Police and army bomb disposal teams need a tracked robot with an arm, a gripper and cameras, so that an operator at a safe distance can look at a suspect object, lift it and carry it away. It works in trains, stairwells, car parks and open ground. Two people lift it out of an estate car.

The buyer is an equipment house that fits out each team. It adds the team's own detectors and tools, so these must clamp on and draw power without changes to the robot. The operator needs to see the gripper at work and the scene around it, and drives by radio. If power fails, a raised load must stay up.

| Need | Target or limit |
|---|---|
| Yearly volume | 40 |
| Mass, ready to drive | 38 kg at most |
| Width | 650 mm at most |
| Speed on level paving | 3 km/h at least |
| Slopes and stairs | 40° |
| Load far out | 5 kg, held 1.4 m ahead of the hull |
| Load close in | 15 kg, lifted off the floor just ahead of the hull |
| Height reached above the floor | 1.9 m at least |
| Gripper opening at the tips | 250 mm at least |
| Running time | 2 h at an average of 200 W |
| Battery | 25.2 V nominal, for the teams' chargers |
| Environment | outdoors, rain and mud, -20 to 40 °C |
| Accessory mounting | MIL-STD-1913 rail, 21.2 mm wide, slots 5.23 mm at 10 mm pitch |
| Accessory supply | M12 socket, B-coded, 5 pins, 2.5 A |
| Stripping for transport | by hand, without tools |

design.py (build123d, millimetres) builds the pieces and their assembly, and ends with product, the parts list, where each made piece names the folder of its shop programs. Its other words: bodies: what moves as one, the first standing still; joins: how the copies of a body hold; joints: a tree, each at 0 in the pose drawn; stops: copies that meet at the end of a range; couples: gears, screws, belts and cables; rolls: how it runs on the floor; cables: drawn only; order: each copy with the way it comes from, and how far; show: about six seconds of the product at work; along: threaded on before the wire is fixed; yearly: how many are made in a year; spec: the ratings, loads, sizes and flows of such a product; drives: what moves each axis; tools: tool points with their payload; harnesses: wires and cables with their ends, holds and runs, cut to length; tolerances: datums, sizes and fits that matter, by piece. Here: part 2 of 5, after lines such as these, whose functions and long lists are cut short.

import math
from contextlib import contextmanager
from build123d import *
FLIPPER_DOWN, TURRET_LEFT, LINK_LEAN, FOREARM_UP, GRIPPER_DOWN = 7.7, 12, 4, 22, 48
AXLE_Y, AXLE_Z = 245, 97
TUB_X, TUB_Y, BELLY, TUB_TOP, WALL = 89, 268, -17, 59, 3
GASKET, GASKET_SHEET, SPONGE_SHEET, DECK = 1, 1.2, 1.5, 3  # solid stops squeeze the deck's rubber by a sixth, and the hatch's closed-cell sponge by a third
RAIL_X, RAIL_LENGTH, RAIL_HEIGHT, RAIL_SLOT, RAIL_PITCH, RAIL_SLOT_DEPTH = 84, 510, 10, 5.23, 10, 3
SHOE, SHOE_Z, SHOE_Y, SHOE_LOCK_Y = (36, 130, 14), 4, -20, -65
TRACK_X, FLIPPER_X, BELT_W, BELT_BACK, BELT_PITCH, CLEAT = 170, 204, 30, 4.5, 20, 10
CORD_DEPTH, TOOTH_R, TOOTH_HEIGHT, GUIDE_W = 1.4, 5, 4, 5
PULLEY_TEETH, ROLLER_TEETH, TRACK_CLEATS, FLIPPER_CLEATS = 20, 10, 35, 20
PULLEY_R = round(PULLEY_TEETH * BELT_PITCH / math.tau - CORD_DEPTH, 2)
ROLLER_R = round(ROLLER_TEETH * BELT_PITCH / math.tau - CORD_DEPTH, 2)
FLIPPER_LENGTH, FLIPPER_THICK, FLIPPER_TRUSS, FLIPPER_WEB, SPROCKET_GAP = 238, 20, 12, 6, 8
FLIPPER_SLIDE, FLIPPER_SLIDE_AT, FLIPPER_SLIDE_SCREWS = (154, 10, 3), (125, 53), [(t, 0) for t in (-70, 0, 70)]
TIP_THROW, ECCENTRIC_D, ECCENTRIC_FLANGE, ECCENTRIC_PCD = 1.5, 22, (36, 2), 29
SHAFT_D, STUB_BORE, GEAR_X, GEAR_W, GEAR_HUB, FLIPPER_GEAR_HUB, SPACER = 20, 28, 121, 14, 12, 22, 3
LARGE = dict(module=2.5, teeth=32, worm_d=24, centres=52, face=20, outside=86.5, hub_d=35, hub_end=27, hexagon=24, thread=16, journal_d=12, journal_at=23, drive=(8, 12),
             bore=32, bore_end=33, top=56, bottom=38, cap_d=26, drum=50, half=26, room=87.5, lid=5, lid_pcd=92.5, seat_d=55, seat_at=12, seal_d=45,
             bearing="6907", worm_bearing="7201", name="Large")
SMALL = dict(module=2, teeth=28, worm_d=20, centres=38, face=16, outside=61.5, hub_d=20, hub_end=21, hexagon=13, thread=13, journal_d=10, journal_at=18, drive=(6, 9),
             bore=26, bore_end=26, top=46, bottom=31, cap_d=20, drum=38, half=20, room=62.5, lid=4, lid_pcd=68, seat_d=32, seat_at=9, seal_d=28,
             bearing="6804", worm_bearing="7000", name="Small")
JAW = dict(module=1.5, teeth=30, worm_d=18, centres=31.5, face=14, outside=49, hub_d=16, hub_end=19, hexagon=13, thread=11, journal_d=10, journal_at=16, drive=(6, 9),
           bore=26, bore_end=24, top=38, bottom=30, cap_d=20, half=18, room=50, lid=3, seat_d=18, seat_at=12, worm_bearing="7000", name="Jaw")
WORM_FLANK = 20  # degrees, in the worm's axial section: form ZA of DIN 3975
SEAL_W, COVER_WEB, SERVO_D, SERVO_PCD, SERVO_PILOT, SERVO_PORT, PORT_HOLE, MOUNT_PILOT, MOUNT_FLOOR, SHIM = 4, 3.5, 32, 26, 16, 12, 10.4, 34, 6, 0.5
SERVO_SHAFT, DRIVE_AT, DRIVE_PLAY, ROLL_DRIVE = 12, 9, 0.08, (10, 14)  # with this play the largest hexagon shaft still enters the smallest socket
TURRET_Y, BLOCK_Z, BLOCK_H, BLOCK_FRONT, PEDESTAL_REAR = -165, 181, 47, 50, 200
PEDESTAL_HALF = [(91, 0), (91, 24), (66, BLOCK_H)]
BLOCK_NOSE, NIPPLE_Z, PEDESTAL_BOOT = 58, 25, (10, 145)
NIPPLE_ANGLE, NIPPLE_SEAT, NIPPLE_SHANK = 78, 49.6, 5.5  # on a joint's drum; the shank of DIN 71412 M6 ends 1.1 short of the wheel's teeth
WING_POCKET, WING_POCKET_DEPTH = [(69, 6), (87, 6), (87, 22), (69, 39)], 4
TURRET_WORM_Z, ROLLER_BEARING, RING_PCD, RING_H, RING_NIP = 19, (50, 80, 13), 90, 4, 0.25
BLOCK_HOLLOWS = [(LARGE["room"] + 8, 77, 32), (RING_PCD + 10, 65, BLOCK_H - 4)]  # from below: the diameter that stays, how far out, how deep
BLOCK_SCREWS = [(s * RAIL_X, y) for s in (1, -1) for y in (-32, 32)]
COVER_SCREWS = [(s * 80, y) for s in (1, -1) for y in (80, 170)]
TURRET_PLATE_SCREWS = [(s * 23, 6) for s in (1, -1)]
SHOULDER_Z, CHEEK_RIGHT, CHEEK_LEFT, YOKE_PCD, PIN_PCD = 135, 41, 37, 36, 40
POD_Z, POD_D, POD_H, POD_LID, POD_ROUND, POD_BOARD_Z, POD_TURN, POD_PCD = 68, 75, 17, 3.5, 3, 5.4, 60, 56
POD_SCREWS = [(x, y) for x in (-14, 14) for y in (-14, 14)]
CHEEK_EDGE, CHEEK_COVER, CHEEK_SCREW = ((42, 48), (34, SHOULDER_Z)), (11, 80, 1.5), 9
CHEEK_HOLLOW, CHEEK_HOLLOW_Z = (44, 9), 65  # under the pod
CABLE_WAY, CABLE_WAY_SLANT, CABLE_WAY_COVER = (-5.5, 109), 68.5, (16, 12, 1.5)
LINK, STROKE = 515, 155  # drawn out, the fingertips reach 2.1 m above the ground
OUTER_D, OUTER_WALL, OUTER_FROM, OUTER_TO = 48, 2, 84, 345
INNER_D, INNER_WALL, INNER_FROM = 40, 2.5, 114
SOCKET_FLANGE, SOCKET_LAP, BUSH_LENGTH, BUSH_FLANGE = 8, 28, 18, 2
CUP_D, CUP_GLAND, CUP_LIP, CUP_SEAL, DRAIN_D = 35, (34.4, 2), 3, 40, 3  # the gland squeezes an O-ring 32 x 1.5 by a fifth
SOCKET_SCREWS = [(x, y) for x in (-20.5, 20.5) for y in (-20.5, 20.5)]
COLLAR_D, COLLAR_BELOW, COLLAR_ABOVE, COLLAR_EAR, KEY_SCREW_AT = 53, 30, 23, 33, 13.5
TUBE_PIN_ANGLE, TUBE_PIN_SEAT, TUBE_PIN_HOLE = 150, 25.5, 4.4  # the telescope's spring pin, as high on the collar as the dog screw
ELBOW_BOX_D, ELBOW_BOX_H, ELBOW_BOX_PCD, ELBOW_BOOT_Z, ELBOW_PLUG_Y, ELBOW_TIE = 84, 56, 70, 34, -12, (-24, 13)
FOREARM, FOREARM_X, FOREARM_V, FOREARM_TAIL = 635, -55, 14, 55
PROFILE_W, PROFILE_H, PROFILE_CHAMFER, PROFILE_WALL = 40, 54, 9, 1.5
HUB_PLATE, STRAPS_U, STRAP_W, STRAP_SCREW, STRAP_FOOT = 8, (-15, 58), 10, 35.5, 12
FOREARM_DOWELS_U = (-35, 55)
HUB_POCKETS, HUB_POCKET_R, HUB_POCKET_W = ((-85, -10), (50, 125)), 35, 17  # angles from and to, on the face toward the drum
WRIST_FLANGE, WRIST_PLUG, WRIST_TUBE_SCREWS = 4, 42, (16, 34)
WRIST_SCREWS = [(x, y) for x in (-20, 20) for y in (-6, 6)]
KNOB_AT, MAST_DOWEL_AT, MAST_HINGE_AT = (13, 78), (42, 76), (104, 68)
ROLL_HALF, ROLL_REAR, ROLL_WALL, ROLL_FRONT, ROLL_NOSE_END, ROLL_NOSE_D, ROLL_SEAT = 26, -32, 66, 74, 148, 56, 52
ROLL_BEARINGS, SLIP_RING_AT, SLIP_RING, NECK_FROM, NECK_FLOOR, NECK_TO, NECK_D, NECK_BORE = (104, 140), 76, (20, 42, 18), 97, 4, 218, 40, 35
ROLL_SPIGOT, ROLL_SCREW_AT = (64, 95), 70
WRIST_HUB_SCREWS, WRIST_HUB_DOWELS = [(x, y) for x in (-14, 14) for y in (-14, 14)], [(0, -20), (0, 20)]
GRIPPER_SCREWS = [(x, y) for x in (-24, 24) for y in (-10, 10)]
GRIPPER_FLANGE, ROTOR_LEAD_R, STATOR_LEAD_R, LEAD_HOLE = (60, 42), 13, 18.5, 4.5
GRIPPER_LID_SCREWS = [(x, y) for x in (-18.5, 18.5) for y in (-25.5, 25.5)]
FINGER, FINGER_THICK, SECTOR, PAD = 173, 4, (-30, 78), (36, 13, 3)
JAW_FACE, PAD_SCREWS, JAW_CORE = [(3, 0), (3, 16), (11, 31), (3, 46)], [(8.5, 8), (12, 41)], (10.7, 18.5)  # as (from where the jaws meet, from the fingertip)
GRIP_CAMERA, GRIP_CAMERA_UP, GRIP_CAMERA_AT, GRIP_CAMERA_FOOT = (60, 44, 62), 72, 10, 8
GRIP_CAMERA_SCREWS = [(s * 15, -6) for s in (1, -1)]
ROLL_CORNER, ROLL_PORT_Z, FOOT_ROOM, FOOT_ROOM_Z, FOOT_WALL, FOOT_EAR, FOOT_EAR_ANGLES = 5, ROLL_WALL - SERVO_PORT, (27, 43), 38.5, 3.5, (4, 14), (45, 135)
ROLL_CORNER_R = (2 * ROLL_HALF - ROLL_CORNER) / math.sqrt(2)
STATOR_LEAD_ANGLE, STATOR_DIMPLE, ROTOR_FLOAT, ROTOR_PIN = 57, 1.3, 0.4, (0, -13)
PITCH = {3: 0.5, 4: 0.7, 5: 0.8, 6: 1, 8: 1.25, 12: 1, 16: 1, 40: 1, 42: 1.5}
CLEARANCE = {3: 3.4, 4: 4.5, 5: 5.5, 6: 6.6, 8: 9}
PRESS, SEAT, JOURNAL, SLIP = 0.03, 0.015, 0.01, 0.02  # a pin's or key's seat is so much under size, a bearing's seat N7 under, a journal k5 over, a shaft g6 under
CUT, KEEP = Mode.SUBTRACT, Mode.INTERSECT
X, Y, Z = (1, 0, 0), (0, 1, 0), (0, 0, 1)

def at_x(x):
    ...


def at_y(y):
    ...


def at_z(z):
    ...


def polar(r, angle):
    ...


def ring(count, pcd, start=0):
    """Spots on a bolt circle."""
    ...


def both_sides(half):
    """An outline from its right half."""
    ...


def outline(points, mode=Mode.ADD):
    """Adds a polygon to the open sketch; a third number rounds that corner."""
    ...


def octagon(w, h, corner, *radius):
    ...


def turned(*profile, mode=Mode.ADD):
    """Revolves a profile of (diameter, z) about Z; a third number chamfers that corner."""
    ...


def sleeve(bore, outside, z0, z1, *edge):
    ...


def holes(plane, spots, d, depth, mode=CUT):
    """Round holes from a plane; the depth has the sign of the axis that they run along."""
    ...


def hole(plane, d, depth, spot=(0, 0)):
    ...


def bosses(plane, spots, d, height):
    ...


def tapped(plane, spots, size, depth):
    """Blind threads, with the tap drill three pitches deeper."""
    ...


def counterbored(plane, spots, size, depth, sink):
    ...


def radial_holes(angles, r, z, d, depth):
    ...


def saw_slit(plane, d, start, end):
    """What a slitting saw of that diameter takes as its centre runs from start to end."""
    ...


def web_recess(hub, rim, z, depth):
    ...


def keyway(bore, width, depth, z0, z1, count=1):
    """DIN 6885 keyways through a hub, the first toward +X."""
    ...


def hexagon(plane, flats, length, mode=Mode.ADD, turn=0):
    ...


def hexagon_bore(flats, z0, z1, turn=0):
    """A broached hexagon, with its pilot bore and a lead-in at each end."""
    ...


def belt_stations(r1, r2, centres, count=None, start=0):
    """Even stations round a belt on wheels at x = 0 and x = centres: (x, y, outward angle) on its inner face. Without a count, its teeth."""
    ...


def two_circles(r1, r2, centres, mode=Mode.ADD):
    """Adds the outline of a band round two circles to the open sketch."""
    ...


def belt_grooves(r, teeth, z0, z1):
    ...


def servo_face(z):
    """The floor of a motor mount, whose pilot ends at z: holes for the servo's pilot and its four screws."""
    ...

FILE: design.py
def toothed_belt(r1, r2, centres, cleats, start):
    """A corded belt with round teeth and a guide rib inside, and tapered cleats outside."""
    with BuildPart() as cleat:
        with BuildSketch(at_x(BELT_BACK - 1)):
            Rectangle(14, BELT_W)
        with BuildSketch(at_x(BELT_BACK + CLEAT)):
            Rectangle(4, BELT_W - 9)
        loft()
    with BuildPart() as belt:
        with BuildSketch():
            two_circles(r1 + BELT_BACK, r2 + BELT_BACK, centres)
            two_circles(r1, r2, centres, CUT)
            with Locations(*[Pos(x, y) * Pos(*polar(TOOTH_R - TOOTH_HEIGHT, a)) for x, y, a in belt_stations(r1, r2, centres, start=start)]):
                Circle(TOOTH_R)
            two_circles(r1 + BELT_BACK, r2 + BELT_BACK, centres, KEEP)
        extrude(amount=BELT_W / 2, both=True)
        with BuildSketch():
            two_circles(r1 + 1, r2 + 1, centres)
            two_circles(r1 - TOOTH_HEIGHT - 0.3, r2 - TOOTH_HEIGHT - 0.3, centres, CUT)
        extrude(amount=GUIDE_W / 2, both=True)
        with Locations(*[Pos(x, y) * Rot(0, 0, a) for x, y, a in belt_stations(r1, r2, centres, cleats, 12)]):
            add(cleat.part)
    return belt.part


def make_track():
    return toothed_belt(PULLEY_R, PULLEY_R, 2 * AXLE_Y, TRACK_CLEATS, 0)


def make_flipper_belt():
    return toothed_belt(PULLEY_R, ROLLER_R, FLIPPER_LENGTH, FLIPPER_CLEATS, -FLIPPER_DOWN)


FLIPPER_SLANT = math.degrees(math.asin((PULLEY_R - ROLLER_R) / FLIPPER_LENGTH))
FLIPPER_EDGES = [Rot(0, 0, -s * FLIPPER_SLANT) * Pos(FLIPPER_SLIDE_AT[0], s * FLIPPER_SLIDE_AT[1]) for s in (1, -1)]
ECCENTRIC_SCREWS = [(x, TIP_THROW + y) for x, y in ring(2, ECCENTRIC_PCD)]


def make_flipper_frame():
    """A truss whose slides carry the belt; its thin ends stand between the halves of sprocket and tip roller."""
    half, tip, seat = FLIPPER_THICK / 2, (FLIPPER_LENGTH, 0), (FLIPPER_LENGTH, TIP_THROW)
    with BuildPart() as frame:
        with BuildSketch():
            two_circles(PULLEY_R - 5.5, ROLLER_R - 5.5, FLIPPER_LENGTH)
            outline([(73, -41, 5.5), (106, -36.5, 5.5), (106, 36.5, 5.5), (73, 41, 5.5)], CUT)
            with Locations((140, 0)):
                Circle(28, mode=CUT)
            outline([(174, -27.5, 5.5), (196, -24.5, 5.5), (196, 24.5, 5.5), (174, 27.5, 5.5)], CUT)
        extrude(amount=half, both=True)
        for s in (1, -1):
            with BuildSketch(at_z(s * FLIPPER_WEB / 2)):
                Circle(PULLEY_R + 3)
                Circle(20, mode=CUT)
                with Locations(tip):
                    Circle(ROLLER_R + 4)
                with Locations(seat):
                    Circle(ECCENTRIC_FLANGE[0] / 2, mode=CUT)
            extrude(amount=s * half, mode=CUT)
            with BuildSketch(at_z(s * FLIPPER_TRUSS / 2)):
                Circle(FLIPPER_LENGTH + ROLLER_R)
                Circle(PULLEY_R, mode=CUT)
            extrude(amount=s * half, mode=CUT)
        holes(at_z(-half), [polar(38, a) for a in (90, 135, 180, 225, 270)], 20, FLIPPER_THICK)
        hole(at_z(-half), 20.02, FLIPPER_THICK)
        keyway(SHAFT_D, 6, 2.8, -half, half, 2)
        hole(at_z(-half), ECCENTRIC_D, FLIPPER_THICK, seat)
        holes(at_z(-half), [(FLIPPER_LENGTH + x, y) for x, y in ECCENTRIC_SCREWS], 3, FLIPPER_THICK)
        holes(at_z(-half), [edge * Pos(*spot) for edge in FLIPPER_EDGES for spot in FLIPPER_SLIDE_SCREWS], 3, FLIPPER_THICK)
    return frame.part


def make_flipper_slide():
    """The belt's teeth run on a pair of these, and its guide rib between them."""
    with BuildPart() as slide:
        with BuildSketch():
            SlotOverall(*FLIPPER_SLIDE[:2])
        extrude(amount=FLIPPER_SLIDE[2])
        holes(at_z(0), FLIPPER_SLIDE_SCREWS, CLEARANCE[3], FLIPPER_SLIDE[2])
    return slide.part


def make_tip_eccentric():
    """Carries the tip roller's bearings; turned from hole to hole, it lets out or takes up 3 mm of belt."""
    half, seat, (flange, thick), axle = FLIPPER_THICK / 2, FLIPPER_TRUSS / 2, ECCENTRIC_FLANGE, (0, -TIP_THROW)
    with BuildPart() as eccentric:
        turned((0, -half), (d := ECCENTRIC_D - 0.04, -half), (d, seat), (flange, seat), (flange, seat + thick), (d, seat + thick), (d, half), (0, half))
        hole(at_z(-half), 14, FLIPPER_THICK, axle)
        for s in (1, -1):
            hole(at_z(s * half), 16 - SEAT, -s * 5, axle)
        holes(at_z(seat), ring(12, ECCENTRIC_PCD), CLEARANCE[3], thick)
    return eccentric.part


def make_tip_roller():
    """One half of a flipper's tip roller."""
    hub, width = (FLIPPER_THICK - SPROCKET_GAP) / 2 + 1, (BELT_W - SPROCKET_GAP) / 2 + 0.5
    with BuildPart() as roller:
        turned((42, 0), (2 * ROLLER_R, 0, 0.5), (2 * ROLLER_R, width), (66, width), (66, width + 2.5, 0.5), (20, width + 2.5, 0.5), (20, width), (8.1, width),
               (8.1, hub - 1), (10.6, hub - 1), (10.6, hub), (42, hub))
        belt_grooves(ROLLER_R, ROLLER_TEETH, 0, width)
        holes(at_z(hub), ring(6, 30), 8, width)
    return roller.part


TIP_HALF = BELT_W / 2 + 0.5


def make_tip_axle():
    with BuildPart() as axle:
        turned((0, -TIP_HALF - 2), (15, -TIP_HALF - 2, 0.5), (15, -TIP_HALF), (8, -TIP_HALF), (8, TIP_HALF, 0.4), (0, TIP_HALF))
        tapped(at_z(TIP_HALF), [(0, 0)], 5, -11)
    return axle.part


# ---------------------------------------------------------------- worm gears
WORM_BACKLASH = 0.08


def worm_groove(g):
    """Width of the worm's groove at its root."""
    return g["module"] * (math.pi / 2 - 2.4 * math.tan(math.radians(WORM_FLANK)))


def worm_diameters(g):
    """Tip, root and neck."""
    return g["worm_d"] + 2 * g["module"], g["worm_d"] - 2.4 * g["module"], g["worm_d"] - 3 * g["module"]


def drive_socket(z, way, flats, length):
    """A blind broached hexagon for a servo's shaft; its pilot hole goes deeper, for the chips."""
    hole(at_z(z), flats + 0.2, way * (length + 3))
    hexagon(at_z(z), flats, way * length, CUT)


def worm(g):
    """Single start, right hand."""
    (tip, root, neck), lead = worm_diameters(g), math.pi * g["module"]
    journal, at, thread, end = g["journal_d"] + JOURNAL, g["journal_at"], g["thread"], g["top"] - 3
    narrow, wide = worm_groove(g) / 2, worm_groove(g) / 2 + ((tip - root) / 2 + 0.5) * math.tan(math.radians(WORM_FLANK))
    with BuildPart() as groove:
        with BuildLine():
            Helix(lead, lead, tip / 2)
        with BuildSketch(Plane.XZ):
            Polygon((root / 2, -narrow), (tip / 2 + 0.5, -wide), (tip / 2 + 0.5, wide), (root / 2, narrow), align=None)
        sweep(is_frenet=True)
    with BuildPart() as shaft:
        turned((0, -g["bore_end"]), (journal, -g["bore_end"], 0.5), (journal, -at), (neck, -at), (neck, -thread), (tip, -thread), (tip, thread), (neck, thread),
               (neck, at), (journal, at), (journal, end, 0.3), (0, end))
        for turn in range(-3, 3):
            with Locations((0, 0, turn * lead)):
                add(groove.part, mode=CUT)
        drive_socket(end, -1, *g["drive"])
    return shaft.part


def make_large_worm():
    return worm(LARGE)


def make_small_worm():
    return worm(SMALL)


def make_jaw_worm():
    return worm(JAW)


def throat_radius(g):
    """Of the hollow that is turned round a wheel's blank."""
    return g["worm_d"] / 2 - g["module"]


def below_worm(g, modules, z):
    """How far toward the wheel a circle reaches that stands so many modules outside the worm's pitch circle, at z from the wheel's middle."""
    return math.sqrt((g["worm_d"] / 2 + modules * g["module"]) ** 2 - z ** 2)


def throat_flank(g, z, side, count=5):
    """Points on one flank of the gap on +X, from root to tip, as the worm's thread generates it at z from the wheel's middle."""
    m, worm_r, slope = g["module"], g["worm_d"] / 2, math.tan(math.radians(WORM_FLANK))
    deepest, points = below_worm(g, 1.05, z), []
    for k in range(count):
        u = deepest + (g["centres"] - g["outside"] / 2 - deepest) * k / (count - 1)
        r = math.hypot(u, z)
        on_worm = side * (math.pi * m / 4 + WORM_BACKLASH / 2 - (r - worm_r) * slope) + m / 2 * math.atan2(z, u)
        touches_at = (u - worm_r) / (side * slope * u / r + m / 2 * z / r ** 2)
        points.append(Vector(g["centres"] - u, touches_at, z).rotate(Axis.Z, math.degrees((on_worm - touches_at) / (m * g["teeth"] / 2))))
    return points


def worm_teeth(g):
    """Throated teeth with round roots, which wrap the worm and touch it on lines right across the face; the first stands on +X."""
    sections = []
    for z in ((g["face"] + 0.4) * k / 8 for k in range(-4, 5)):
        left, right = throat_flank(g, z, 1), throat_flank(g, z, -1)
        with BuildLine() as section:
            root = ThreePointArc(right[0], (g["centres"] - below_worm(g, 1.25, z), (left[0].Y + right[0].Y) / 2, z), left[0], mode=Mode.PRIVATE)
            Spline(*[root @ (k / 4) for k in range(5)])
            Spline(*left)
            Line(left[-1], right[-1])
            Spline(*reversed(right))
        sections.append(Face(section.wire()))
    gap = loft(sections, mode=Mode.PRIVATE)
    with BuildSketch(Plane.XZ) as blank:
        Rectangle(g["outside"] / 2, g["face"], align=(Align.MIN, Align.CENTER))
        with Locations((g["centres"], 0)):
            Circle(throat_radius(g), mode=CUT)
    revolve(blank.sketch, Axis.Z)
    with PolarLocations(0, g["teeth"], 180 / g["teeth"]):
        add(gap, mode=CUT)


def hexagon_turn(g):
    """The hexagon stands a quarter of a tooth off, so that two wheels on one worm keep their jaws symmetric."""
    return -90 / g["teeth"]


def worm_wheel(g):
    end, hub, collar, rim = g["hub_end"], g["hub_d"] + JOURNAL, g["hub_d"] + 3.5, g["module"] * (g["teeth"] - 7)
    with BuildPart() as wheel:
        worm_teeth(g)
        for s in (1, -1):
            web_recess(collar, rim, 3 * s, s * end)
        turned((0, -end), (hub, -end, 0.5), (hub, -g["seat_at"]), (collar, -g["seat_at"]), (collar, g["seat_at"]), (hub, g["seat_at"]), (hub, end, 0.5), (0, end))
        hexagon_bore(g["hexagon"], -end, end, hexagon_turn(g))
        holes(at_z(-end), ring(8, (collar + rim) / 2), (rim - collar) // 2 - 1, 2 * end)
    return wheel.part


def make_large_worm_wheel():
    return worm_wheel(LARGE)


def make_small_worm_wheel():
    return worm_wheel(SMALL)


def make_jaw_sector():
    """Nine teeth on a pivot, on whose hexagons the fingers are pressed."""
    g = JAW
    collar, end, journal = g["seat_at"] - 1.05, g["hub_end"], g["hub_d"] - SLIP
    with BuildPart() as sector:
        worm_teeth(g)
        with BuildSketch():
            outline([(0, 0), *[polar(2 * g["room"], a) for a in SECTOR]])
            Circle(10.5)
            fillet([v for v in vertices() if 10 < math.hypot(v.X, v.Y) < 11], 5.5)
        extrude(amount=end, both=True, mode=KEEP)
        turned((0, -end), (journal, -end, 0.3), (journal, -collar), (20, -collar), (20, collar), (journal, collar), (journal, end, 0.3), (0, end))
        for s in (1, -1):
            hexagon(at_z(s * end), g["hexagon"] + PRESS, s * (FINGER_THICK - 0.3), turn=hexagon_turn(g))
            tapped(at_z(s * (end + FINGER_THICK - 0.3)), [(0, 0)], 6, -s * 13)
    return sector.part


def make_turret_worm_wheel():
    """Its collar clamps the turret bearing's inner ring against the yoke."""
    collar = BLOCK_H - ROLLER_BEARING[2] - TURRET_WORM_Z
    with BuildPart() as wheel:
        worm_teeth(LARGE)
        turned((0, 0), (58, 0), (58, collar), (ROLLER_BEARING[0], collar), (ROLLER_BEARING[0], collar + 6, 0.5), (0, collar + 6))
        hole(at_z(2), 64, -LARGE["face"])
        hole(at_z(2), 24, 2 * collar)
        holes(at_z(2), ring(6, YOKE_PCD), CLEARANCE[6], 2 * collar)
    return wheel.part


def worm_bore(g, x, z, far):
    """Bore H7 for a worm's bearings along Y, relieved up to the first seat, with the register for the motor mount and the seat of the end cap."""
    hole(at_y(g["top"]), g["bore"], -g["top"] - g["bore_end"], (x, z))
    hole(at_y(g["top"]), g["bore"] + 0.3, g["bore_end"] - g["top"], (x, z))
    hole(at_y(g["top"]), MOUNT_PILOT, -2.2, (x, z))
    hole(at_y(-far), g["cap_d"], far, (x, z))


def wheel_room(g):
    """Room for a worm wheel, with the seats of bearing and lip seal in its floor."""
    half = g["half"]
    hole(at_z(half), g["room"], -half - g["seat_at"])
    hole(at_z(0), g["seat_d"] + 0.3, -g["seat_at"] - 1)
    hole(at_z(0), g["seat_d"] - SEAT, SEAL_W - half)
    hole(at_z(0), g["seal_d"], -half)


def worm_housing(g, half_pad, screws, size):
    """Drum and worm barrel of a joint; the barrel's open end carries the motor mount."""
    a, half, top, lid_z = g["centres"], g["half"], g["top"], g["half"] - g["lid"]
    with BuildPart() as housing:
        with BuildSketch():
            Circle(g["drum"])
            outline([(a - half_pad, 0), (0, 0), (0, -g["bottom"]), (a + half_pad, -g["bottom"]), (a + half_pad, top), (a - half_pad, top)])
            inside = [v for v in vertices() if abs(math.hypot(v.X, v.Y) - g["drum"]) < 0.01 and v.X > 0]
            fillet(inside, 6.5)
        extrude(amount=half, both=True)
        with BuildSketch(at_y(top - 16)):
            with Locations((a, 0)):
                Rectangle(2 * half_pad, 2 * half, align=(Align.MIN, Align.CENTER))
                Circle(half + 0.5, mode=CUT)
        extrude(amount=top + g["bottom"], mode=CUT)
        hole(at_z(lid_z), 2 * g["drum"] + 0.6, g["lid"])
        wheel_room(g)
        worm_bore(g, a, 0, g["bottom"] + 2)
        tapped(at_z(lid_z), ring(4, g["lid_pcd"], 45) + [(-g["lid_pcd"] / 2, 0)], 3, -7)
        tapped(at_y(top), [(a + x, z) for x, z in screws], size, -10)
        if g is LARGE:
            tapped(at_z(-half), ring(3, ELBOW_BOX_PCD, 60), 4, 9.5)
            with BuildSketch(at_z(-g["seat_at"])):
                for start in (-41, 79, 199):
                    SlotArc(Edge.make_circle(36.5, start_angle=start, end_angle=start + 82), 12.5)
            extrude(amount=-10.5, mode=CUT)
            radial_holes([NIPPLE_ANGLE], NIPPLE_SEAT + 1, 0, 11, 1)
            radial_holes([NIPPLE_ANGLE], NIPPLE_SEAT, 0, 6, 8)
        else:
            web_recess(g["seat_d"] + 7, g["room"], -g["seat_at"], -8)
    return housing.part


def make_joint_housing():
    return worm_housing(LARGE, LARGE["half"], SOCKET_SCREWS, 5)


def make_wrist_housing():
    return worm_housing(SMALL, PROFILE_H / 2, WRIST_SCREWS, 4)


def worm_cover(g):
    half, lid_z = g["half"], g["half"] - g["lid"]
    with BuildPart() as cover:
        turned((g["seat_d"] - SEAT, g["seat_at"], 0.5), (g["room"] - 0.05, g["seat_at"], 0.5), (g["room"] - 0.05, lid_z), (2 * g["drum"], lid_z), (2 * g["drum"], half, 0.3),
               (g["seal_d"], half, 0.3), (g["seal_d"], half - SEAL_W), (g["seat_d"] - SEAT, half - SEAL_W))
        web_recess(g["seat_d"] + 6, g["room"] - 5, g["seat_at"], half - g["seat_at"] - COVER_WEB)
        with BuildSketch(at_z(lid_z)):
            with Locations((g["centres"] - g["bore"] / 2 + 1, 0)):
                Rectangle(g["drum"], 2 * g["drum"], align=(Align.MIN, Align.CENTER))
        extrude(amount=-half, mode=CUT)  # a flat clears the worm and clocks the cover
        with Locations(*[(x, y, half) for x, y in ring(4, g["lid_pcd"], 45) + [(-g["lid_pcd"] / 2, 0)]]):
            CounterSinkHole(CLEARANCE[3] / 2, 3.4, g["lid"], 90)
    return cover.part


def make_joint_cover():
    return worm_cover(LARGE)


def make_wrist_cover():
    return worm_cover(SMALL)


def bearing_sleeve(g):
    """Takes the worm's thrust from the outer ring to the motor mount, by a shim that is picked to leave no end play."""
    with BuildPart() as tube:
        sleeve(g["bore"] - 5, g["bore"] - 0.1, 0, g["top"] - 2 - SHIM - g["bore_end"], 0.3)
    return tube.part


def make_large_sleeve():
    return bearing_sleeve(LARGE)


def make_small_sleeve():
    return bearing_sleeve(SMALL)


def make_jaw_sleeve():
    return bearing_sleeve(JAW)


def mount_pilot():
    bosses(at_z(0), [(0, 0)], MOUNT_PILOT - 0.05, -2)


# ---------------------------------------------------------------- turret
SHOE_GROOVE = [(8.5, 0), (8.5, 0.4), (14.2, RAIL_HEIGHT + 0.1 - SHOE_Z)]


def make_rail_shoe():
    """Slides onto a MIL-STD-1913 rail; a thumb screw bears on the floor of a slot and draws the dovetail tight."""
    with BuildPart() as shoe:
        with BuildSketch():
            with Locations((0, SHOE_Y)):
                outline(octagon(*SHOE[:2], 3))
        extrude(amount=SHOE[2])
        with BuildSketch(at_y(SHOE_Y)):
            outline(both_sides(SHOE_GROOVE))
        extrude(amount=SHOE[1], both=True, mode=CUT)
        holes(at_z(SHOE[2]), [(0, y) for _, y in BLOCK_SCREWS[:2]], 5, -SHOE[2])
        hole(at_z(SHOE[2]), 5, -SHOE[2], (0, SHOE_LOCK_Y))
    return shoe.part


def pedestal_plan():
    w = PEDESTAL_HALF[0][0]
    return both_sides([(w, -BLOCK_FRONT, 3), (w, PEDESTAL_REAR - 20, 3), (w - 20, PEDESTAL_REAR, 3)])


def make_pedestal_floor():
    with BuildPart() as floor:
        with BuildSketch():
            outline(pedestal_plan())
        extrude(amount=WALL)
        holes(at_z(0), BLOCK_SCREWS, CLEARANCE[5], WALL)
        holes(at_z(0), COVER_SCREWS, 3, WALL)
    return floor.part


def make_turret_block():
    """Holds the turret bearing and, below it, the worm gear."""
    with BuildPart() as block:
        with BuildSketch(at_y(LARGE["top"])):
            outline(both_sides(PEDESTAL_HALF))
        extrude(amount=LARGE["top"] + BLOCK_FRONT)
        with BuildSketch(at_z(9)):
            with Locations((0, 30 - BLOCK_NOSE)):
                Circle(30)
            Rectangle(90, 2 * BLOCK_FRONT)
            fillet([v for v in vertices() if abs(v.X) < 30 and abs(v.Y + BLOCK_FRONT) < 0.01], 10.5)
        extrude(amount=BLOCK_H - 9)
        hole(at_z(0), LARGE["room"] + 1, TURRET_WORM_Z + 11.5)
        hole(at_z(0), 74, BLOCK_H)
        hole(at_z(BLOCK_H), ROLLER_BEARING[1], -ROLLER_BEARING[2])
        for core, reach, depth in BLOCK_HOLLOWS:
            with BuildSketch():
                outline([(5, -43), (reach, -43), (reach, 52), (5, 52)])
                Circle(core / 2, mode=CUT)
                with Locations((0, 52)):
                    Rectangle(50, 30, mode=CUT)
                fillet(vertices(), 5.2)
            extrude(amount=depth, mode=CUT)
        with BuildSketch():
            with Locations((79, 0), (-79, 0)):
                RectangleRounded(17, 48, 6.5)
        extrude(amount=22, mode=CUT)
        with BuildSketch(at_y(-BLOCK_FRONT)):
            for s in (1, -1):
                outline([(s * x, z, 3.2) for x, z in WING_POCKET[::s]])
        extrude(amount=-WING_POCKET_DEPTH, mode=CUT)
        worm_bore(LARGE, -LARGE["centres"], TURRET_WORM_Z, BLOCK_FRONT)
        tapped(at_z(BLOCK_H), ring(8, RING_PCD, 22.5), 4, -9.5)
        tapped(at_y(LARGE["top"]), [(x - LARGE["centres"], TURRET_WORM_Z - z) for x, z in TURRET_PLATE_SCREWS], 4, -8)
        hole(at_y(-BLOCK_NOSE), 6, 18, (0, NIPPLE_Z))
        counterbored(at_z(BLOCK_H), BLOCK_SCREWS, 5, -BLOCK_H, BLOCK_H - 20)
    return block.part


def make_bearing_ring():
    """Its land bears on the bearing's split outer ring alone, so that the screws squeeze it."""
    with BuildPart() as clamp:
        turned((72, 0, 0.5), (land := ROLLER_BEARING[1] - 0.5, 0), (land, RING_NIP), (100, RING_NIP, 0.5), (100, RING_H, 0.5), (72, RING_H, 0.5))
        holes(at_z(0), ring(8, RING_PCD, 22.5), CLEARANCE[4], RING_H)
    return clamp.part


def make_turret_motor_plate():
    with BuildPart() as plate:
        with BuildSketch():
            outline(both_sides([(14, -18, 6), (29, 0, 6), (29, 18, 4)]))
        extrude(amount=MOUNT_FLOOR)
        mount_pilot()
        servo_face(-2)
        holes(at_z(0), TURRET_PLATE_SCREWS, CLEARANCE[4], MOUNT_FLOOR)
    return plate.part


def make_pedestal_cover():
    """A faceted hood over the turret's motor."""
    front, wall = LARGE["top"] + 0.3, 2.5

    def hood(inset):
        (w, _), (_, eaves), (top, _) = PEDESTAL_HALF
        with BuildPart() as solid:
            with BuildSketch(at_y(PEDESTAL_REAR - inset)):
                outline(both_sides([(w - inset, 0), (w - inset, eaves - 0.4 * inset), (top - 0.4 * inset, BLOCK_H - inset)]))
            extrude(amount=PEDESTAL_REAR - inset - front)
            for s in (1, -1):
                split(bisect_by=Plane((s * w, PEDESTAL_REAR - 20, 0), z_dir=(s, 1, 0)).offset(-inset), keep=Keep.BOTTOM)
            split(bisect_by=Plane((0, PEDESTAL_REAR, eaves), z_dir=(0, 3, 2)).offset(-inset), keep=Keep.BOTTOM)
        return solid.part

    outside = hood(0)
    with BuildPart() as cover:
        add(outside)
        add(hood(wall), mode=CUT)
        bosses(at_z(0), COVER_SCREWS, 12, BLOCK_H)
        add(outside, mode=KEEP)
        counterbored(at_z(BLOCK_H), COVER_SCREWS, 3, -BLOCK_H, BLOCK_H - 7)
        hole(at_z(BLOCK_H), 9, -wall, PEDESTAL_BOOT)
    return cover.part


PIN_SCREWS = ring(8, PIN_PCD, 14)
CABLE_WAY_SEAT = at_x(-CHEEK_RIGHT).location * Pos(*CABLE_WAY) * Rot(0, 0, CABLE_WAY_SLANT) * Pos(-3, 0)
CHEEK_FRONT = Plane((-34, -CHEEK_EDGE[1][0], SHOULDER_Z), X, (0, CHEEK_EDGE[0][1] - SHOULDER_Z, CHEEK_EDGE[0][0] - CHEEK_EDGE[1][0]))


def yoke_blank():
    gap = LARGE["hub_end"] + 0.05
    with BuildPart() as fork:
        with BuildSketch(at_x(0)):
            outline(both_sides([(30, 15), (*CHEEK_EDGE[0], 30), CHEEK_EDGE[1]]))
            with Locations((0, SHOULDER_Z)):
                Circle(34)
        extrude(amount=CHEEK_RIGHT, both=True)
        with BuildSketch(at_y(0)):
            outline([(-CHEEK_RIGHT, 200), (-CHEEK_RIGHT, 36, 20), (-29.5, 19.5, 10.5), (-29.5, 0), (29.5, 0), (29.5, 19.5, 10.5), (CHEEK_LEFT, 32, 20), (CHEEK_LEFT, 200),
                     (gap, 200), (gap, 29, 25), (-gap, 29, 25), (-gap, 200)])
        extrude(amount=50, both=True, mode=KEEP)
    return fork.part


def make_yoke():
    """The turret's fork; the shoulder's worm wheel is fixed between its cheeks."""
    with BuildPart() as yoke:
        add(yoke_blank())
        bosses(at_z(0), [(0, 0)], 58, 15)
        bosses(at_z(0), [(0, 0)], ROLLER_BEARING[0], -6)
        tapped(at_z(-6), ring(6, YOKE_PCD), 6, 17)
        hole(at_z(-6), 24, 24)
        hole(at_x(-CHEEK_RIGHT), LARGE["hexagon"] + 0.3, CHEEK_RIGHT + CHEEK_LEFT, (0, SHOULDER_Z))
        hexagon(at_x(-CHEEK_RIGHT).shift_origin((-CHEEK_RIGHT, 0, SHOULDER_Z)), LARGE["hexagon"], CHEEK_RIGHT + CHEEK_LEFT, CUT)
        tapped(at_x(-CHEEK_RIGHT), [(y, SHOULDER_Z + z) for y, z in PIN_SCREWS], 4, 9)
        tapped(at_x(-CHEEK_RIGHT), [(y, POD_Z + z) for y, z in ring(2, POD_PCD)], 4, 9.5)
        hole(at_x(-CHEEK_RIGHT), *CHEEK_HOLLOW, (0, CHEEK_HOLLOW_Z))
        with BuildSketch(at_x(-CHEEK_RIGHT)):  # cable way from the pod into the hollow pin
            with Locations(CABLE_WAY):
                SlotCenterToCenter(41, 8, rotation=CABLE_WAY_SLANT)
        extrude(amount=11.5, mode=CUT)
        with BuildSketch(CABLE_WAY_SEAT):
            RectangleRounded(CABLE_WAY_COVER[0] + 0.3, CABLE_WAY_COVER[1] + 0.3, 3.2)
        extrude(amount=CABLE_WAY_COVER[2], mode=CUT)
        tapped(CHEEK_FRONT, [(0, -CHEEK_SCREW)], 4, -7.5)
        with BuildSketch(at_x(CHEEK_LEFT)):
            with Locations((0, 80)):
                RectangleRounded(50, 56, 10)
        extrude(amount=-5, mode=CUT)
    return yoke.part


def make_cheek_cover():
    """The strip down the front edge of the yoke's right cheek."""
    with BuildPart() as cover:
        with BuildSketch():
            RectangleRounded(*CHEEK_COVER[:2], 1.5, align=(Align.CENTER, Align.MAX))
        extrude(amount=CHEEK_COVER[2])
        hole(at_z(0), CLEARANCE[4], CHEEK_COVER[2], (0, -CHEEK_SCREW))
    return cover.part


def make_cable_way_cover():
    """Shuts the cable way between the pod and the pin's flange."""
    with BuildPart() as cover:
        with BuildSketch():
            RectangleRounded(*CABLE_WAY_COVER[:2], 3.2)
        extrude(amount=CABLE_WAY_COVER[2])
    return cover.part


def make_shoulder_pin():
    length = CHEEK_RIGHT + CHEEK_LEFT
    with BuildPart() as pin:
        turned((0, -5), (50, -5, 0.5), (50, 0), (0, 0))
        hexagon(at_z(0), LARGE["hexagon"] + PRESS, length)
        turned((0, -5), (19, -5), (17, -4), (17, length), (26, length), (30, length - 2), (30, length + 1), (0, length + 1), mode=CUT)
        holes(at_z(0), PIN_SCREWS, CLEARANCE[4], -5)
        radial_holes([-90], LARGE["hexagon"] / 2 + 1, 9, 10, 7)
    return pin.part


POD_PORT_Z = 10.4


def make_pod():
    """A round box on the yoke for the junction board."""
    with BuildPart() as pod:
        turned((0, 0), (POD_D, 0), (POD_D, POD_H - GASKET), (POD_D - 5, POD_H - GASKET), (POD_D - 5, POD_BOARD_Z), (0, POD_BOARD_Z))
        hole(at_z(POD_BOARD_Z), POD_D - 5, 2 - POD_BOARD_Z)
        bosses(at_z(2), POD_SCREWS, 7, POD_BOARD_Z - 2)
        holes(at_z(0), POD_SCREWS, 3, POD_H)
        holes(at_z(0), ring(2, POD_PCD, -POD_TURN), CLEARANCE[4], 2)
        hole(at_z(0), 14, 2, (27.5, 0))
        radial_holes([90], POD_D / 2, POD_PORT_Z, 9, 4)
        radial_holes([-90], POD_D / 2, 7, 5, 4)
    return pod.part


def make_pod_gasket():
    with BuildPart() as gasket:
        sleeve(POD_D - 9, POD_D, 0, SPONGE_SHEET)
    return gasket.part


def make_pod_lid():
    with BuildPart() as lid:
        sleeve(0, POD_D, 0, POD_LID)
        fillet(lid.edges().sort_by(Axis.Z)[-1], POD_ROUND)
        holes(at_z(0), POD_SCREWS, CLEARANCE[3], POD_LID)
    return lid.part


# ---------------------------------------------------------------- first link
SOCKET_COLLAR = OUTER_FROM - LARGE["top"]
TUBE_SCREW_ANGLES = (45, 135, 225, 315)

def link_socket(*profile):
    """Joins a tube of the first link to a joint housing, and carries that joint's servo inside the tube; an O-ring round the servo's foot shuts the worm's bore."""
    with BuildPart() as socket:
        with BuildSketch():
            RectangleRounded(2 * LARGE["half"], 2 * LARGE["half"], 5.5)
        extrude(amount=SOCKET_FLANGE)
        turned((0, -2), (MOUNT_PILOT - 0.05, -2, 0.3), (MOUNT_PILOT - 0.05, 0), (OUTER_D, 0), *profile)
        hole(at_z(MOUNT_FLOOR), *CUP_GLAND)
        hole(at_z(MOUNT_FLOOR), SERVO_D + 0.4, CUP_LIP)
        hole(at_z(MOUNT_FLOOR + CUP_LIP), CUP_D, SOCKET_COLLAR + SOCKET_LAP)
        servo_face(-2)
        holes(at_z(0), SOCKET_SCREWS, CLEARANCE[5], SOCKET_FLANGE)
        radial_holes((0, 90), OUTER_D / 2, MOUNT_FLOOR + SERVO_PORT, PORT_HOLE, 10)
    return socket.part


def make_shoulder_socket():
    """Its cup faces the rain: a lip seal shuts the mouth, and two weep holes lie below the servo's sockets."""
    spigot, end = OUTER_D - 2 * OUTER_WALL - 0.2, SOCKET_COLLAR + SOCKET_LAP
    with BuildPart() as socket:
        add(link_socket((OUTER_D, SOCKET_COLLAR), (spigot, SOCKET_COLLAR), (spigot, end, 1), (0, end)))
        radial_holes(TUBE_SCREW_ANGLES, OUTER_D / 2, end - SOCKET_LAP / 2, 4, 9)
        hole(at_z(end), CUP_SEAL, -SEAL_W)
        radial_holes((180, 270), OUTER_D / 2, MOUNT_FLOOR + CUP_LIP + DRAIN_D / 2 + 0.1, DRAIN_D, 8)
    return socket.part


def make_elbow_socket():
    end = SOCKET_COLLAR + SOCKET_LAP
    with BuildPart() as socket:
        add(link_socket((OUTER_D, end, 1), (INNER_D + 0.2, end, 0.5), (INNER_D + 0.2, SOCKET_COLLAR), (0, SOCKET_COLLAR)))
        radial_holes(TUBE_SCREW_ANGLES, OUTER_D / 2, end - SOCKET_LAP / 2, 4, 6)
    return socket.part


def make_outer_tube():
    length = OUTER_TO - OUTER_FROM
    with BuildPart() as tube:
        sleeve(OUTER_D - 2 * OUTER_WALL, OUTER_D, 0, length)
        radial_holes(TUBE_SCREW_ANGLES, OUTER_D / 2, SOCKET_LAP / 2, CLEARANCE[4], 4)
        radial_holes((90, 270), OUTER_D / 2, SOCKET_LAP + 0.5, DRAIN_D, 4)  # they drain what runs down the keyway
    return tube.part


INNER_LENGTH = LINK - OUTER_FROM - INNER_FROM


def make_inner_tube():
    """The telescope, which is set with the arm folded; a dog screw runs in its keyway, whose ends are the stops, and a spring pin locks it at both."""
    with BuildPart() as tube:
        sleeve(INNER_D - 2 * INNER_WALL, INNER_D, 0, INNER_LENGTH)
        radial_holes(TUBE_SCREW_ANGLES, INNER_D / 2, INNER_LENGTH - SOCKET_LAP / 2, 4.2, 4)
        for drawn_out in (0, STROKE):
            radial_holes([TUBE_PIN_ANGLE], INNER_D / 2, OUTER_TO + KEY_SCREW_AT - INNER_FROM - drawn_out, TUBE_PIN_HOLE, 4)
        with BuildSketch(at_y(INNER_D / 2)):
            with Locations((0, OUTER_TO + KEY_SCREW_AT - INNER_FROM - STROKE / 2)):
                SlotCenterToCenter(STROKE, 5.7, rotation=90)
        extrude(amount=1.5, mode=CUT)
    return tube.part


def make_guide_bush():
    with BuildPart() as bush:
        sleeve(INNER_D + 0.2, OUTER_D - 2 * OUTER_WALL - 0.2, 0, BUSH_LENGTH, 0.4)
    return bush.part


TOP_BUSH_SLIT = at_x(0), 80, (58, -60), (58, BUSH_FLANGE + 1)


def make_top_bush(slit=True):
    """Lies loose under the collar, which centres its flange; its bore is the closer one, so that the tube slides clear of the open collar.
    Slit over the keyway, it cannot shrink onto the tube in frost."""
    bore, outside = INNER_D + 0.1, OUTER_D - 2 * OUTER_WALL - 0.2
    with BuildPart() as bush:
        turned((bore, -BUSH_LENGTH, 0.4), (outside, -BUSH_LENGTH, 0.4), (outside, 0), (OUTER_D - 0.05, 0), (OUTER_D - 0.05, BUSH_FLANGE), (bore, BUSH_FLANGE, 0.4))
        if slit:
            saw_slit(*TOP_BUSH_SLIT)
    return bush.part


def make_tube_wiper():
    """Squeezed between top bush and collar, it hugs the inner tube and turns rain and grit out through the collar's slits."""
    with BuildPart() as wiper:
        sleeve(INNER_D - 0.4, OUTER_D, 0, GASKET_SHEET)
    return wiper.part


COLLAR_STEP = BUSH_FLANGE + GASKET
COLLAR_SLIT = at_x(0), 80, (-54, -75), (-54, COLLAR_ABOVE + 1)
COLLAR_CROSS_SLIT = at_z(COLLAR_STEP + 0.8), 125, (0, -110), (0, -62.5)
KEY_SCREW_R = INNER_D / 2 + 10.6


def make_clamp_collar(slit=True):
    """Slit at the front and across: the lower screw holds one half on the outer tube, the cam lever shuts the other on the inner one."""
    with BuildPart() as collar:
        with BuildSketch(at_z(-COLLAR_BELOW)):
            Circle(COLLAR_D / 2)
            outline([(-10, 0), (-10, -COLLAR_EAR - 7, 2), (10, -COLLAR_EAR - 7, 2), (10, 0)])
            fillet([v for v in vertices() if abs(math.hypot(v.X, v.Y) - COLLAR_D / 2) < 0.01 and v.Y < -1], 6.5)
        extrude(amount=COLLAR_BELOW + COLLAR_ABOVE)
        with BuildSketch(at_z(4)):
            Circle(COLLAR_D / 2)
            outline(both_sides([(8, 0), (8, KEY_SCREW_R, 2)]))
            fillet([v for v in vertices() if abs(math.hypot(v.X, v.Y) - COLLAR_D / 2) < 0.01 and v.Y > 1], 3.1)
        extrude(amount=COLLAR_ABOVE - 4)
        hole(at_z(COLLAR_STEP), OUTER_D + 0.1, -COLLAR_BELOW - COLLAR_STEP)
        hole(at_z(0), INNER_D + 0.35, COLLAR_ABOVE)
        screws = [(-COLLAR_EAR, KEY_SCREW_AT), (-COLLAR_EAR, -COLLAR_BELOW / 2)]
        holes(at_x(10), screws, CLEARANCE[5], -10)
        holes(at_x(-10), screws, 5, 10)
        radial_holes([90], KEY_SCREW_R, KEY_SCREW_AT, 8, 12)
        radial_holes([TUBE_PIN_ANGLE], TUBE_PIN_SEAT + 2, KEY_SCREW_AT, 13, 2)
        radial_holes([TUBE_PIN_ANGLE], TUBE_PIN_SEAT, KEY_SCREW_AT, 8, 7)
        if slit:
            saw_slit(*COLLAR_SLIT)
            saw_slit(*COLLAR_CROSS_SLIT)
    return collar.part


def make_elbow_box():
    """Covers the elbow's hub screw, and turns the arm cable into the hollow hub."""
    spots = ring(3, ELBOW_BOX_PCD, 60)
    with BuildPart() as box:
        turned((0, 0), (ELBOW_BOX_D, 0), (ELBOW_BOX_D, ELBOW_BOX_H, 5), (0, ELBOW_BOX_H))
        with BuildSketch(at_z(18)):
            with Locations(Rot(0, 0, 25) * Pos(0, 42)):
                outline(octagon(40, 50, 7))
        extrude(amount=32)
        turned((0, 0), (ELBOW_BOX_D - 5, 0), (ELBOW_BOX_D - 5, ELBOW_BOX_H - 2.5, 3.5), (0, ELBOW_BOX_H - 2.5), mode=CUT)
        with BuildSketch(at_z(20.5)):
            with Locations(Rot(0, 0, 25) * Pos(0, 42)):
                outline(octagon(35, 45, 5.5))
        extrude(amount=27, mode=CUT)
        bosses(at_z(0), spots, 12, ELBOW_BOX_H - 4)
        counterbored(at_z(ELBOW_BOX_H), spots, 4, -ELBOW_BOX_H, ELBOW_BOX_H - 4)
        radial_holes([-90], ELBOW_BOX_D / 2, ELBOW_BOOT_Z, 9, 5)
        for (x, y), width, gap in (((0, ELBOW_PLUG_Y), 12, 6), (ELBOW_TIE, 6, 3)):  # saddles to tie the forearm's plug and its leads to
            with BuildSketch(at_z(ELBOW_BOOT_Z + gap)):
                with Locations((x, y)):
                    Rectangle(width, 8)
            extrude(amount=20 - gap)
            hole(at_x(x - width / 2), 4, width, (y, ELBOW_BOOT_Z + gap + 5))
    return box.part


# ---------------------------------------------------------------- forearm
def strap_spots():
    return [(u, FOREARM_V + s * STRAP_SCREW) for u in STRAPS_U for s in (1, -1)]


def make_elbow_hub():
    """The elbow's output: a hollow hexagon, and the plate that carries forearm and mast."""
    low, high, front = FOREARM_V - STRAP_SCREW - 8, FOREARM_V + STRAP_SCREW + 8, STRAPS_U[1] + 8
    length = 2 * LARGE["hub_end"] - 0.3
    with BuildPart() as hub:
        with BuildSketch():
            outline([(-49, -49, 48), (20, -49, 40), (front, low, 6), (front, high + 14, 10), (KNOB_AT[0] + 20, KNOB_AT[1] + 20, 18), (KNOB_AT[0] - 17, KNOB_AT[1] + 20, 20), (-49, 22, 40)])
        extrude(amount=HUB_PLATE)
        with BuildSketch():
            for start, stop in HUB_POCKETS:
                SlotArc(Edge.make_circle(HUB_POCKET_R, start_angle=start, end_angle=stop), HUB_POCKET_W)
        extrude(amount=HUB_PLATE / 2, dir=Z, mode=CUT)
        hexagon(at_z(0), LARGE["hexagon"] + PRESS, -length)
        hole(at_z(HUB_PLATE), 15, -HUB_PLATE - length)
        hole(at_z(-length), 16, 14)
        holes(at_z(0), strap_spots(), 5, HUB_PLATE)
        holes(at_z(0), [(u, FOREARM_V) for u in FOREARM_DOWELS_U], 8 - PRESS, HUB_PLATE)
        hole(at_z(0), 8, HUB_PLATE, KNOB_AT)
        hole(at_z(0), 6 - PRESS, HUB_PLATE, MAST_DOWEL_AT)
    return hub.part


def make_hub_screw():
    """Hollow, M16 x 1; it holds the elbow hub in the worm wheel."""
    with BuildPart() as screw:
        turned((11, -12, 0.5), (16, -12, 0.7), (16, -2), (14.4, -2), (14.4, 0), (34, 0), (34, 6, 0.5), (11, 6, 2))
        with BuildSketch(at_z(3)):
            Rectangle(40, 40)
            Rectangle(24, 40, mode=CUT)
        extrude(amount=3, mode=CUT)
    return screw.part


def make_forearm_strap():
    """Holds the tube on its two dowels, which take the elbow's torque; the feet land after two tenths, before the legs can yield."""
    h, w, c = PROFILE_H / 2, PROFILE_W, PROFILE_CHAMFER
    with BuildPart() as strap:
        with BuildSketch():
            outline(both_sides([(STRAP_SCREW + 5.5, 0.2), (STRAP_SCREW + 5.5, STRAP_FOOT, 1), (h + 3.5, STRAP_FOOT), (h + 3.5, w - c + 1.5, 6), (h - c + 1.5, w + 3.5, 6)]))
            outline(both_sides([(h, 0), (h, w - c, 3), (h - c, w, 3)]), CUT)
        extrude(amount=STRAP_W / 2, both=True)
        holes(at_y(0), [(s * STRAP_SCREW, 0) for s in (1, -1)], CLEARANCE[5], STRAP_FOOT)
    return strap.part


def profile_outline(inset=0):
    """The forearm's eight-sided section, its height along X."""
    return octagon(PROFILE_H - 2 * inset, PROFILE_W - 2 * inset, PROFILE_CHAMFER - 0.6 * inset, 3)


FOREARM_TUBE = FOREARM + FOREARM_TAIL - SMALL["top"] - WRIST_FLANGE


def wrist_plug_holes(z, screw_d):
    for at in WRIST_TUBE_SCREWS:
        radial_holes((0, 180), PROFILE_H / 2, z + at, screw_d, 12)
    radial_holes([90], PROFILE_W / 2, z + MOUNT_FLOOR + SERVO_PORT, PORT_HOLE, 6)


def make_forearm_tube():
    """Z runs from the wrist back to the elbow."""
    with BuildPart() as tube:
        with BuildSketch():
            outline(profile_outline())
            outline(profile_outline(PROFILE_WALL), CUT)
        extrude(amount=FOREARM_TUBE)
        wrist_plug_holes(-WRIST_FLANGE, CLEARANCE[4])
        hole(at_y(PROFILE_W / 2), 14, -8, (4 - FOREARM_V, FOREARM_TUBE - FOREARM_TAIL - 2))
        holes(at_y(PROFILE_W / 2), [(0, FOREARM_TUBE - FOREARM_TAIL - u) for u in FOREARM_DOWELS_U], 8 + SLIP, -PROFILE_WALL)
    return tube.part


def make_forearm_cap():
    with BuildPart() as cap:
        with BuildSketch():
            outline(profile_outline())
        with BuildSketch(at_z(8)):
            outline(profile_outline(4))
        loft()
        with BuildSketch():
            outline(profile_outline(PROFILE_WALL + 0.1))
        extrude(amount=-12)
        with BuildSketch(at_z(5)):
            outline(profile_outline(PROFILE_WALL + 2.6))
        extrude(amount=-17, mode=CUT)
    return cap.part


def make_wrist_socket():
    with BuildPart() as socket:
        with BuildSketch():
            outline(profile_outline())
        extrude(amount=WRIST_FLANGE)
        with BuildSketch():
            outline(profile_outline(PROFILE_WALL + 0.1))
        extrude(amount=WRIST_PLUG)
        mount_pilot()
        hole(at_z(MOUNT_FLOOR), SERVO_D + 0.6, WRIST_PLUG)
        servo_face(-2)
        holes(at_z(0), WRIST_SCREWS, CLEARANCE[4], WRIST_PLUG)
        wrist_plug_holes(0, 4)
    return socket.part


# ---------------------------------------------------------------- roll unit and gripper
WRIST_HUB = -FOREARM_X - SMALL["hub_end"] - ROLL_HALF


def make_wrist_hub():
    length = 2 * SMALL["hub_end"] - 0.3
    with BuildPart() as hub:
        turned((0, 0), (52, 0, 0.5), (52, WRIST_HUB, 0.5), (13.95, WRIST_HUB), (13.95, WRIST_HUB + 3, 0.5), (0, WRIST_HUB + 3))
        hexagon(at_z(0), SMALL["hexagon"] + PRESS, -length)
        tapped(at_z(-length), [(0, 0)], 6, 13)
        counterbored(at_z(0), WRIST_HUB_SCREWS, 4, WRIST_HUB, 4.2)
        holes(at_z(0), WRIST_HUB_DOWELS, 5 + SLIP, WRIST_HUB)
    return hub.part


ROLL_SCREW_ANGLES = (90, 180, 270)
STATOR_LEAD, STATOR_SCREW_Z = polar(STATOR_LEAD_R, STATOR_LEAD_ANGLE), SLIP_RING_AT + SLIP_RING[2] / 2


def make_roll_housing():
    """Holds the roll servo and, in its spigot, the slip ring; the wrist hub is dowelled to its side, the gripper camera screwed to its top."""
    shoulder, end = ROLL_SPIGOT
    with BuildPart() as housing:
        with BuildSketch(at_z(ROLL_REAR)):
            outline(octagon(2 * ROLL_HALF, 2 * ROLL_HALF, ROLL_CORNER))
        extrude(amount=shoulder - ROLL_REAR)
        with BuildSketch(at_z(ROLL_REAR)):
            outline([(20.5, ROLL_HALF), (20.5, -10.5), (10.5, -20.5), (-ROLL_HALF, -20.5), (-ROLL_HALF, -ROLL_HALF), (ROLL_HALF, -ROLL_HALF), (ROLL_HALF, ROLL_HALF)])
        extrude(amount=76, mode=CUT)
        bosses(at_z(shoulder), [(0, 0)], ROLL_SEAT - 0.04, end - shoulder)
        hole(at_z(ROLL_REAR), 35, ROLL_WALL - ROLL_REAR)
        hole(at_z(end), SLIP_RING[1] + 0.1, SLIP_RING_AT - end)
        hole(at_z(end), 36, ROLL_FRONT - end)
        hole(at_z(ROLL_FRONT), SERVO_PILOT + 0.1, ROLL_WALL - ROLL_FRONT)
        counterbored(at_z(ROLL_FRONT), ring(4, SERVO_PCD, 45), 3, ROLL_WALL - ROLL_FRONT, 3.5)
        for d, depth in ((4, 9.5), (4 - PITCH[4], 11.6)):
            radial_holes(ROLL_SCREW_ANGLES, ROLL_HALF, ROLL_SCREW_AT, d, depth)
            radial_holes(FOOT_EAR_ANGLES, ROLL_CORNER_R, ROLL_PORT_Z, d, depth)
        hole(at_x(-ROLL_HALF), 14, 3.5)
        tapped(at_x(-ROLL_HALF), WRIST_HUB_SCREWS, 4, 9.5)
        holes(at_x(-ROLL_HALF), WRIST_HUB_DOWELS, 5 - PRESS, 6.8)
        tapped(at_y(ROLL_HALF), GRIP_CAMERA_SCREWS, 4, -9.5)
        radial_holes([90], ROLL_HALF, ROLL_PORT_Z, PORT_HOLE, 12)
        radial_holes([0], ROLL_HALF, STATOR_SCREW_Z, 4, 6)
        hole(at_z(SLIP_RING_AT), LEAD_HOLE, FOOT_ROOM_Z - SLIP_RING_AT, STATOR_LEAD)
        with BuildSketch(at_y(ROLL_HALF)):  # the slip ring's leads rise through it into the camera's foot
            with Locations((STATOR_LEAD[0], FOOT_ROOM_Z + 3)):
                SlotOverall(18, 6.5, rotation=90)
        extrude(amount=ROLL_HALF - STATOR_LEAD[1] + LEAD_HOLE / 2, mode=CUT)
    return housing.part


def make_roll_nose():
    """Carries the spindle's two bearings."""
    first, second = ROLL_BEARINGS
    with BuildPart() as nose:
        turned((ROLL_SEAT, ROLL_SPIGOT[0], 0.5), (ROLL_NOSE_D, ROLL_SPIGOT[0], 0.5), (ROLL_NOSE_D, ROLL_NOSE_END, 0.5), (ROLL_SEAT - SEAT, ROLL_NOSE_END, 0.5),
               (ROLL_SEAT - SEAT, second), (49, second), (49, first + 7), (ROLL_SEAT, first + 7))
        radial_holes(ROLL_SCREW_ANGLES, ROLL_NOSE_D / 2, ROLL_SCREW_AT, 4.2, 4)
    return nose.part


def make_roll_spacer():
    """The lock nut clamps both inner rings through it, and not through the balls."""
    with BuildPart() as spacer:
        sleeve(NECK_D + 0.1, 43, 0, ROLL_BEARINGS[1] - ROLL_BEARINGS[0] - 7)
    return spacer.part


def make_lock_nut():
    """M40 x 1, notched for a hook spanner."""
    with BuildPart() as nut:
        turned((NECK_D, 0), (43.5, 0), (43.5, 0.6), (48, 0.6), (48, 6, 0.5), (NECK_D, 6))
        holes(at_z(6), ring(4, 49), 4.5, -3)
    return nut.part


def make_roll_spindle():
    """The neck that holds the jaw servo and runs in the bearings, with a thread M40 x 1 for its lock nut."""
    start, (first, second) = ROLL_WALL + DRIVE_AT, ROLL_BEARINGS
    with BuildPart() as spindle:
        with BuildSketch(at_z(NECK_TO)):
            RectangleRounded(*GRIPPER_FLANGE, 8)
            Circle(19, mode=CUT)
        extrude(amount=-6)
        turned((0, start), (stub := SLIP_RING[0] - ROTOR_FLOAT, start, 0.7), (stub, NECK_FROM), (d := NECK_D + JOURNAL, NECK_FROM, 0.7), (d, first - 1), (38.4, first - 1), (38.4, first + 1),
               (d, first + 1), (d, second + 7), (43.5, second + 7), (43.5, second + 10), (NECK_D, second + 10), (NECK_D, NECK_TO), (NECK_BORE, NECK_TO, 0.5),
               (NECK_BORE, NECK_FROM + NECK_FLOOR), (0, NECK_FROM + NECK_FLOOR))
        drive_socket(start, 1, *ROLL_DRIVE)
        hole(at_z(NECK_FROM), LEAD_HOLE, NECK_FLOOR, (0, ROTOR_LEAD_R))
        hole(at_z(NECK_FROM), 3 - PRESS, NECK_FLOOR, ROTOR_PIN)
        holes(at_z(NECK_TO), GRIPPER_SCREWS, CLEARANCE[4], -6)
    return spindle.part


def make_jaw_motor_plate():
    with BuildPart() as plate:
        with BuildSketch():
            RectangleRounded(*GRIPPER_FLANGE, 8)
        extrude(amount=MOUNT_FLOOR)
        mount_pilot()
        servo_face(-2)
        holes(at_z(0), GRIPPER_SCREWS, CLEARANCE[4], MOUNT_FLOOR)
    return plate.part


JAW_PIVOTS = [(s * JAW["centres"], 0) for s in (1, -1)]
GRIPPER_PLAN = both_sides([(38, -JAW["bottom"], 6), (47, -13, 6), (47, 13, 6), (38, JAW["bottom"], 6)])


def sector_rooms(play=0):
    """What the two sectors sweep."""
    with BuildSketch() as rooms:
        with Locations(*JAW_PIVOTS):
            Circle(JAW["room"] / 2 - play)
        outline(both_sides([(35 - play, -29), (44 - play, -12), (44 - play, 12), (35 - play, 29)]), KEEP)
        fillet([v for v in vertices() if abs(v.X) > JAW["centres"]], 6.5)
    return rooms.sketch


def make_gripper_case():
    """One worm between two sectors; it is low and short enough for the camera to see the pads over it."""
    g = JAW
    lid_z = g["half"] - g["lid"]
    with BuildPart() as case:
        with BuildSketch(at_z(lid_z)):
            outline(GRIPPER_PLAN)
        extrude(amount=-g["half"] - lid_z)
        with BuildSketch(at_y(g["top"])):
            RectangleRounded(*GRIPPER_FLANGE, 2)
        extrude(amount=g["top"] - g["bottom"])
        extrude(at_z(-g["seat_at"]) * sector_rooms(), amount=2 * g["half"], mode=CUT)
        holes(at_z(0), JAW_PIVOTS, g["seat_d"], -g["half"])
        worm_bore(g, 0, 0, g["bottom"])
        tapped(at_z(lid_z), GRIPPER_LID_SCREWS, 3, -8)
        tapped(at_y(g["top"]), GRIPPER_SCREWS, 4, -9.5)
    return case.part


def make_gripper_lid():
    g = JAW
    lid_z = g["half"] - g["lid"]
    with BuildPart() as lid:
        with BuildSketch(at_z(lid_z)):
            outline(GRIPPER_PLAN)
            offset(amount=-0.2)
        extrude(amount=g["lid"])
        with BuildSketch(at_z(lid_z)):
            add(sector_rooms(0.04))
            Rectangle(g["bore"] - 3, g["room"], mode=CUT)
        extrude(amount=g["seat_at"] - lid_z)
        holes(at_z(0), JAW_PIVOTS, g["seat_d"], g["half"])
        with Locations(*[(x, y, g["half"]) for x, y in GRIPPER_LID_SCREWS]):
            CounterSinkHole(CLEARANCE[3] / 2, 3.4, g["lid"], 90)
    return lid.part


def on_finger(spots, back=0):
    """From (where the jaws meet, the fingertip) to a finger's own coordinates."""
    return [(d + back - JAW["centres"], t - FINGER, *radius) for d, t, *radius in spots]


def make_finger():
    """A curved plate; two of them make a jaw. It points along -Y, and the jaws meet at x = -centres."""
    tip, flat, root, heel = on_finger(JAW_FACE, 0.5)
    with BuildPart() as finger:
        with BuildSketch():
            outline([(-14, 14, 13), (13, 14, 13), (21, -64, 90), *on_finger([(26, 34, 60), (14, 0, 4)]), tip, flat, (*root, 4.5), (*heel, 2), (1, -68, 50), (-14, -14, 20)])
        extrude(amount=FINGER_THICK, dir=Z)
        hole(at_z(0), JAW["hexagon"] + 0.3, FINGER_THICK)
        hexagon(at_z(0), JAW["hexagon"], FINGER_THICK, CUT)
        holes(at_z(0), on_finger(PAD_SCREWS), CLEARANCE[4], FINGER_THICK)
        holes(at_z(0), [(3.5, -28), (7, -48), (-1, -96), (-11, -116)], 9, FINGER_THICK)
    return finger.part


def make_jaw_block():
    """A flat tip for wires, and a V that keeps round things in."""
    with BuildPart() as block:
        with BuildSketch():
            outline(on_finger([*JAW_FACE[:2], (*JAW_FACE[2], 5.5), JAW_FACE[3], (18, JAW_FACE[3][1], 2), (18, 20, 10), (13, 0, 2)]))
        extrude(amount=JAW["hub_end"], both=True)
        for s in (1, -1):
            tapped(at_z(s * JAW["hub_end"]), on_finger(PAD_SCREWS), 4, -s * 8)
        holes(at_z(JAW["hub_end"]), on_finger([JAW_CORE]), 9, -2 * JAW["hub_end"])
    return block.part


def make_jaw_pad():
    with BuildPart() as pad:
        with BuildSketch():
            RectangleRounded(*PAD[:2], 2)
        extrude(amount=PAD[2])
    return pad.part


GRIP_FACE_SCREWS = [(s * 24, GRIP_CAMERA_UP) for s in (1, -1)]
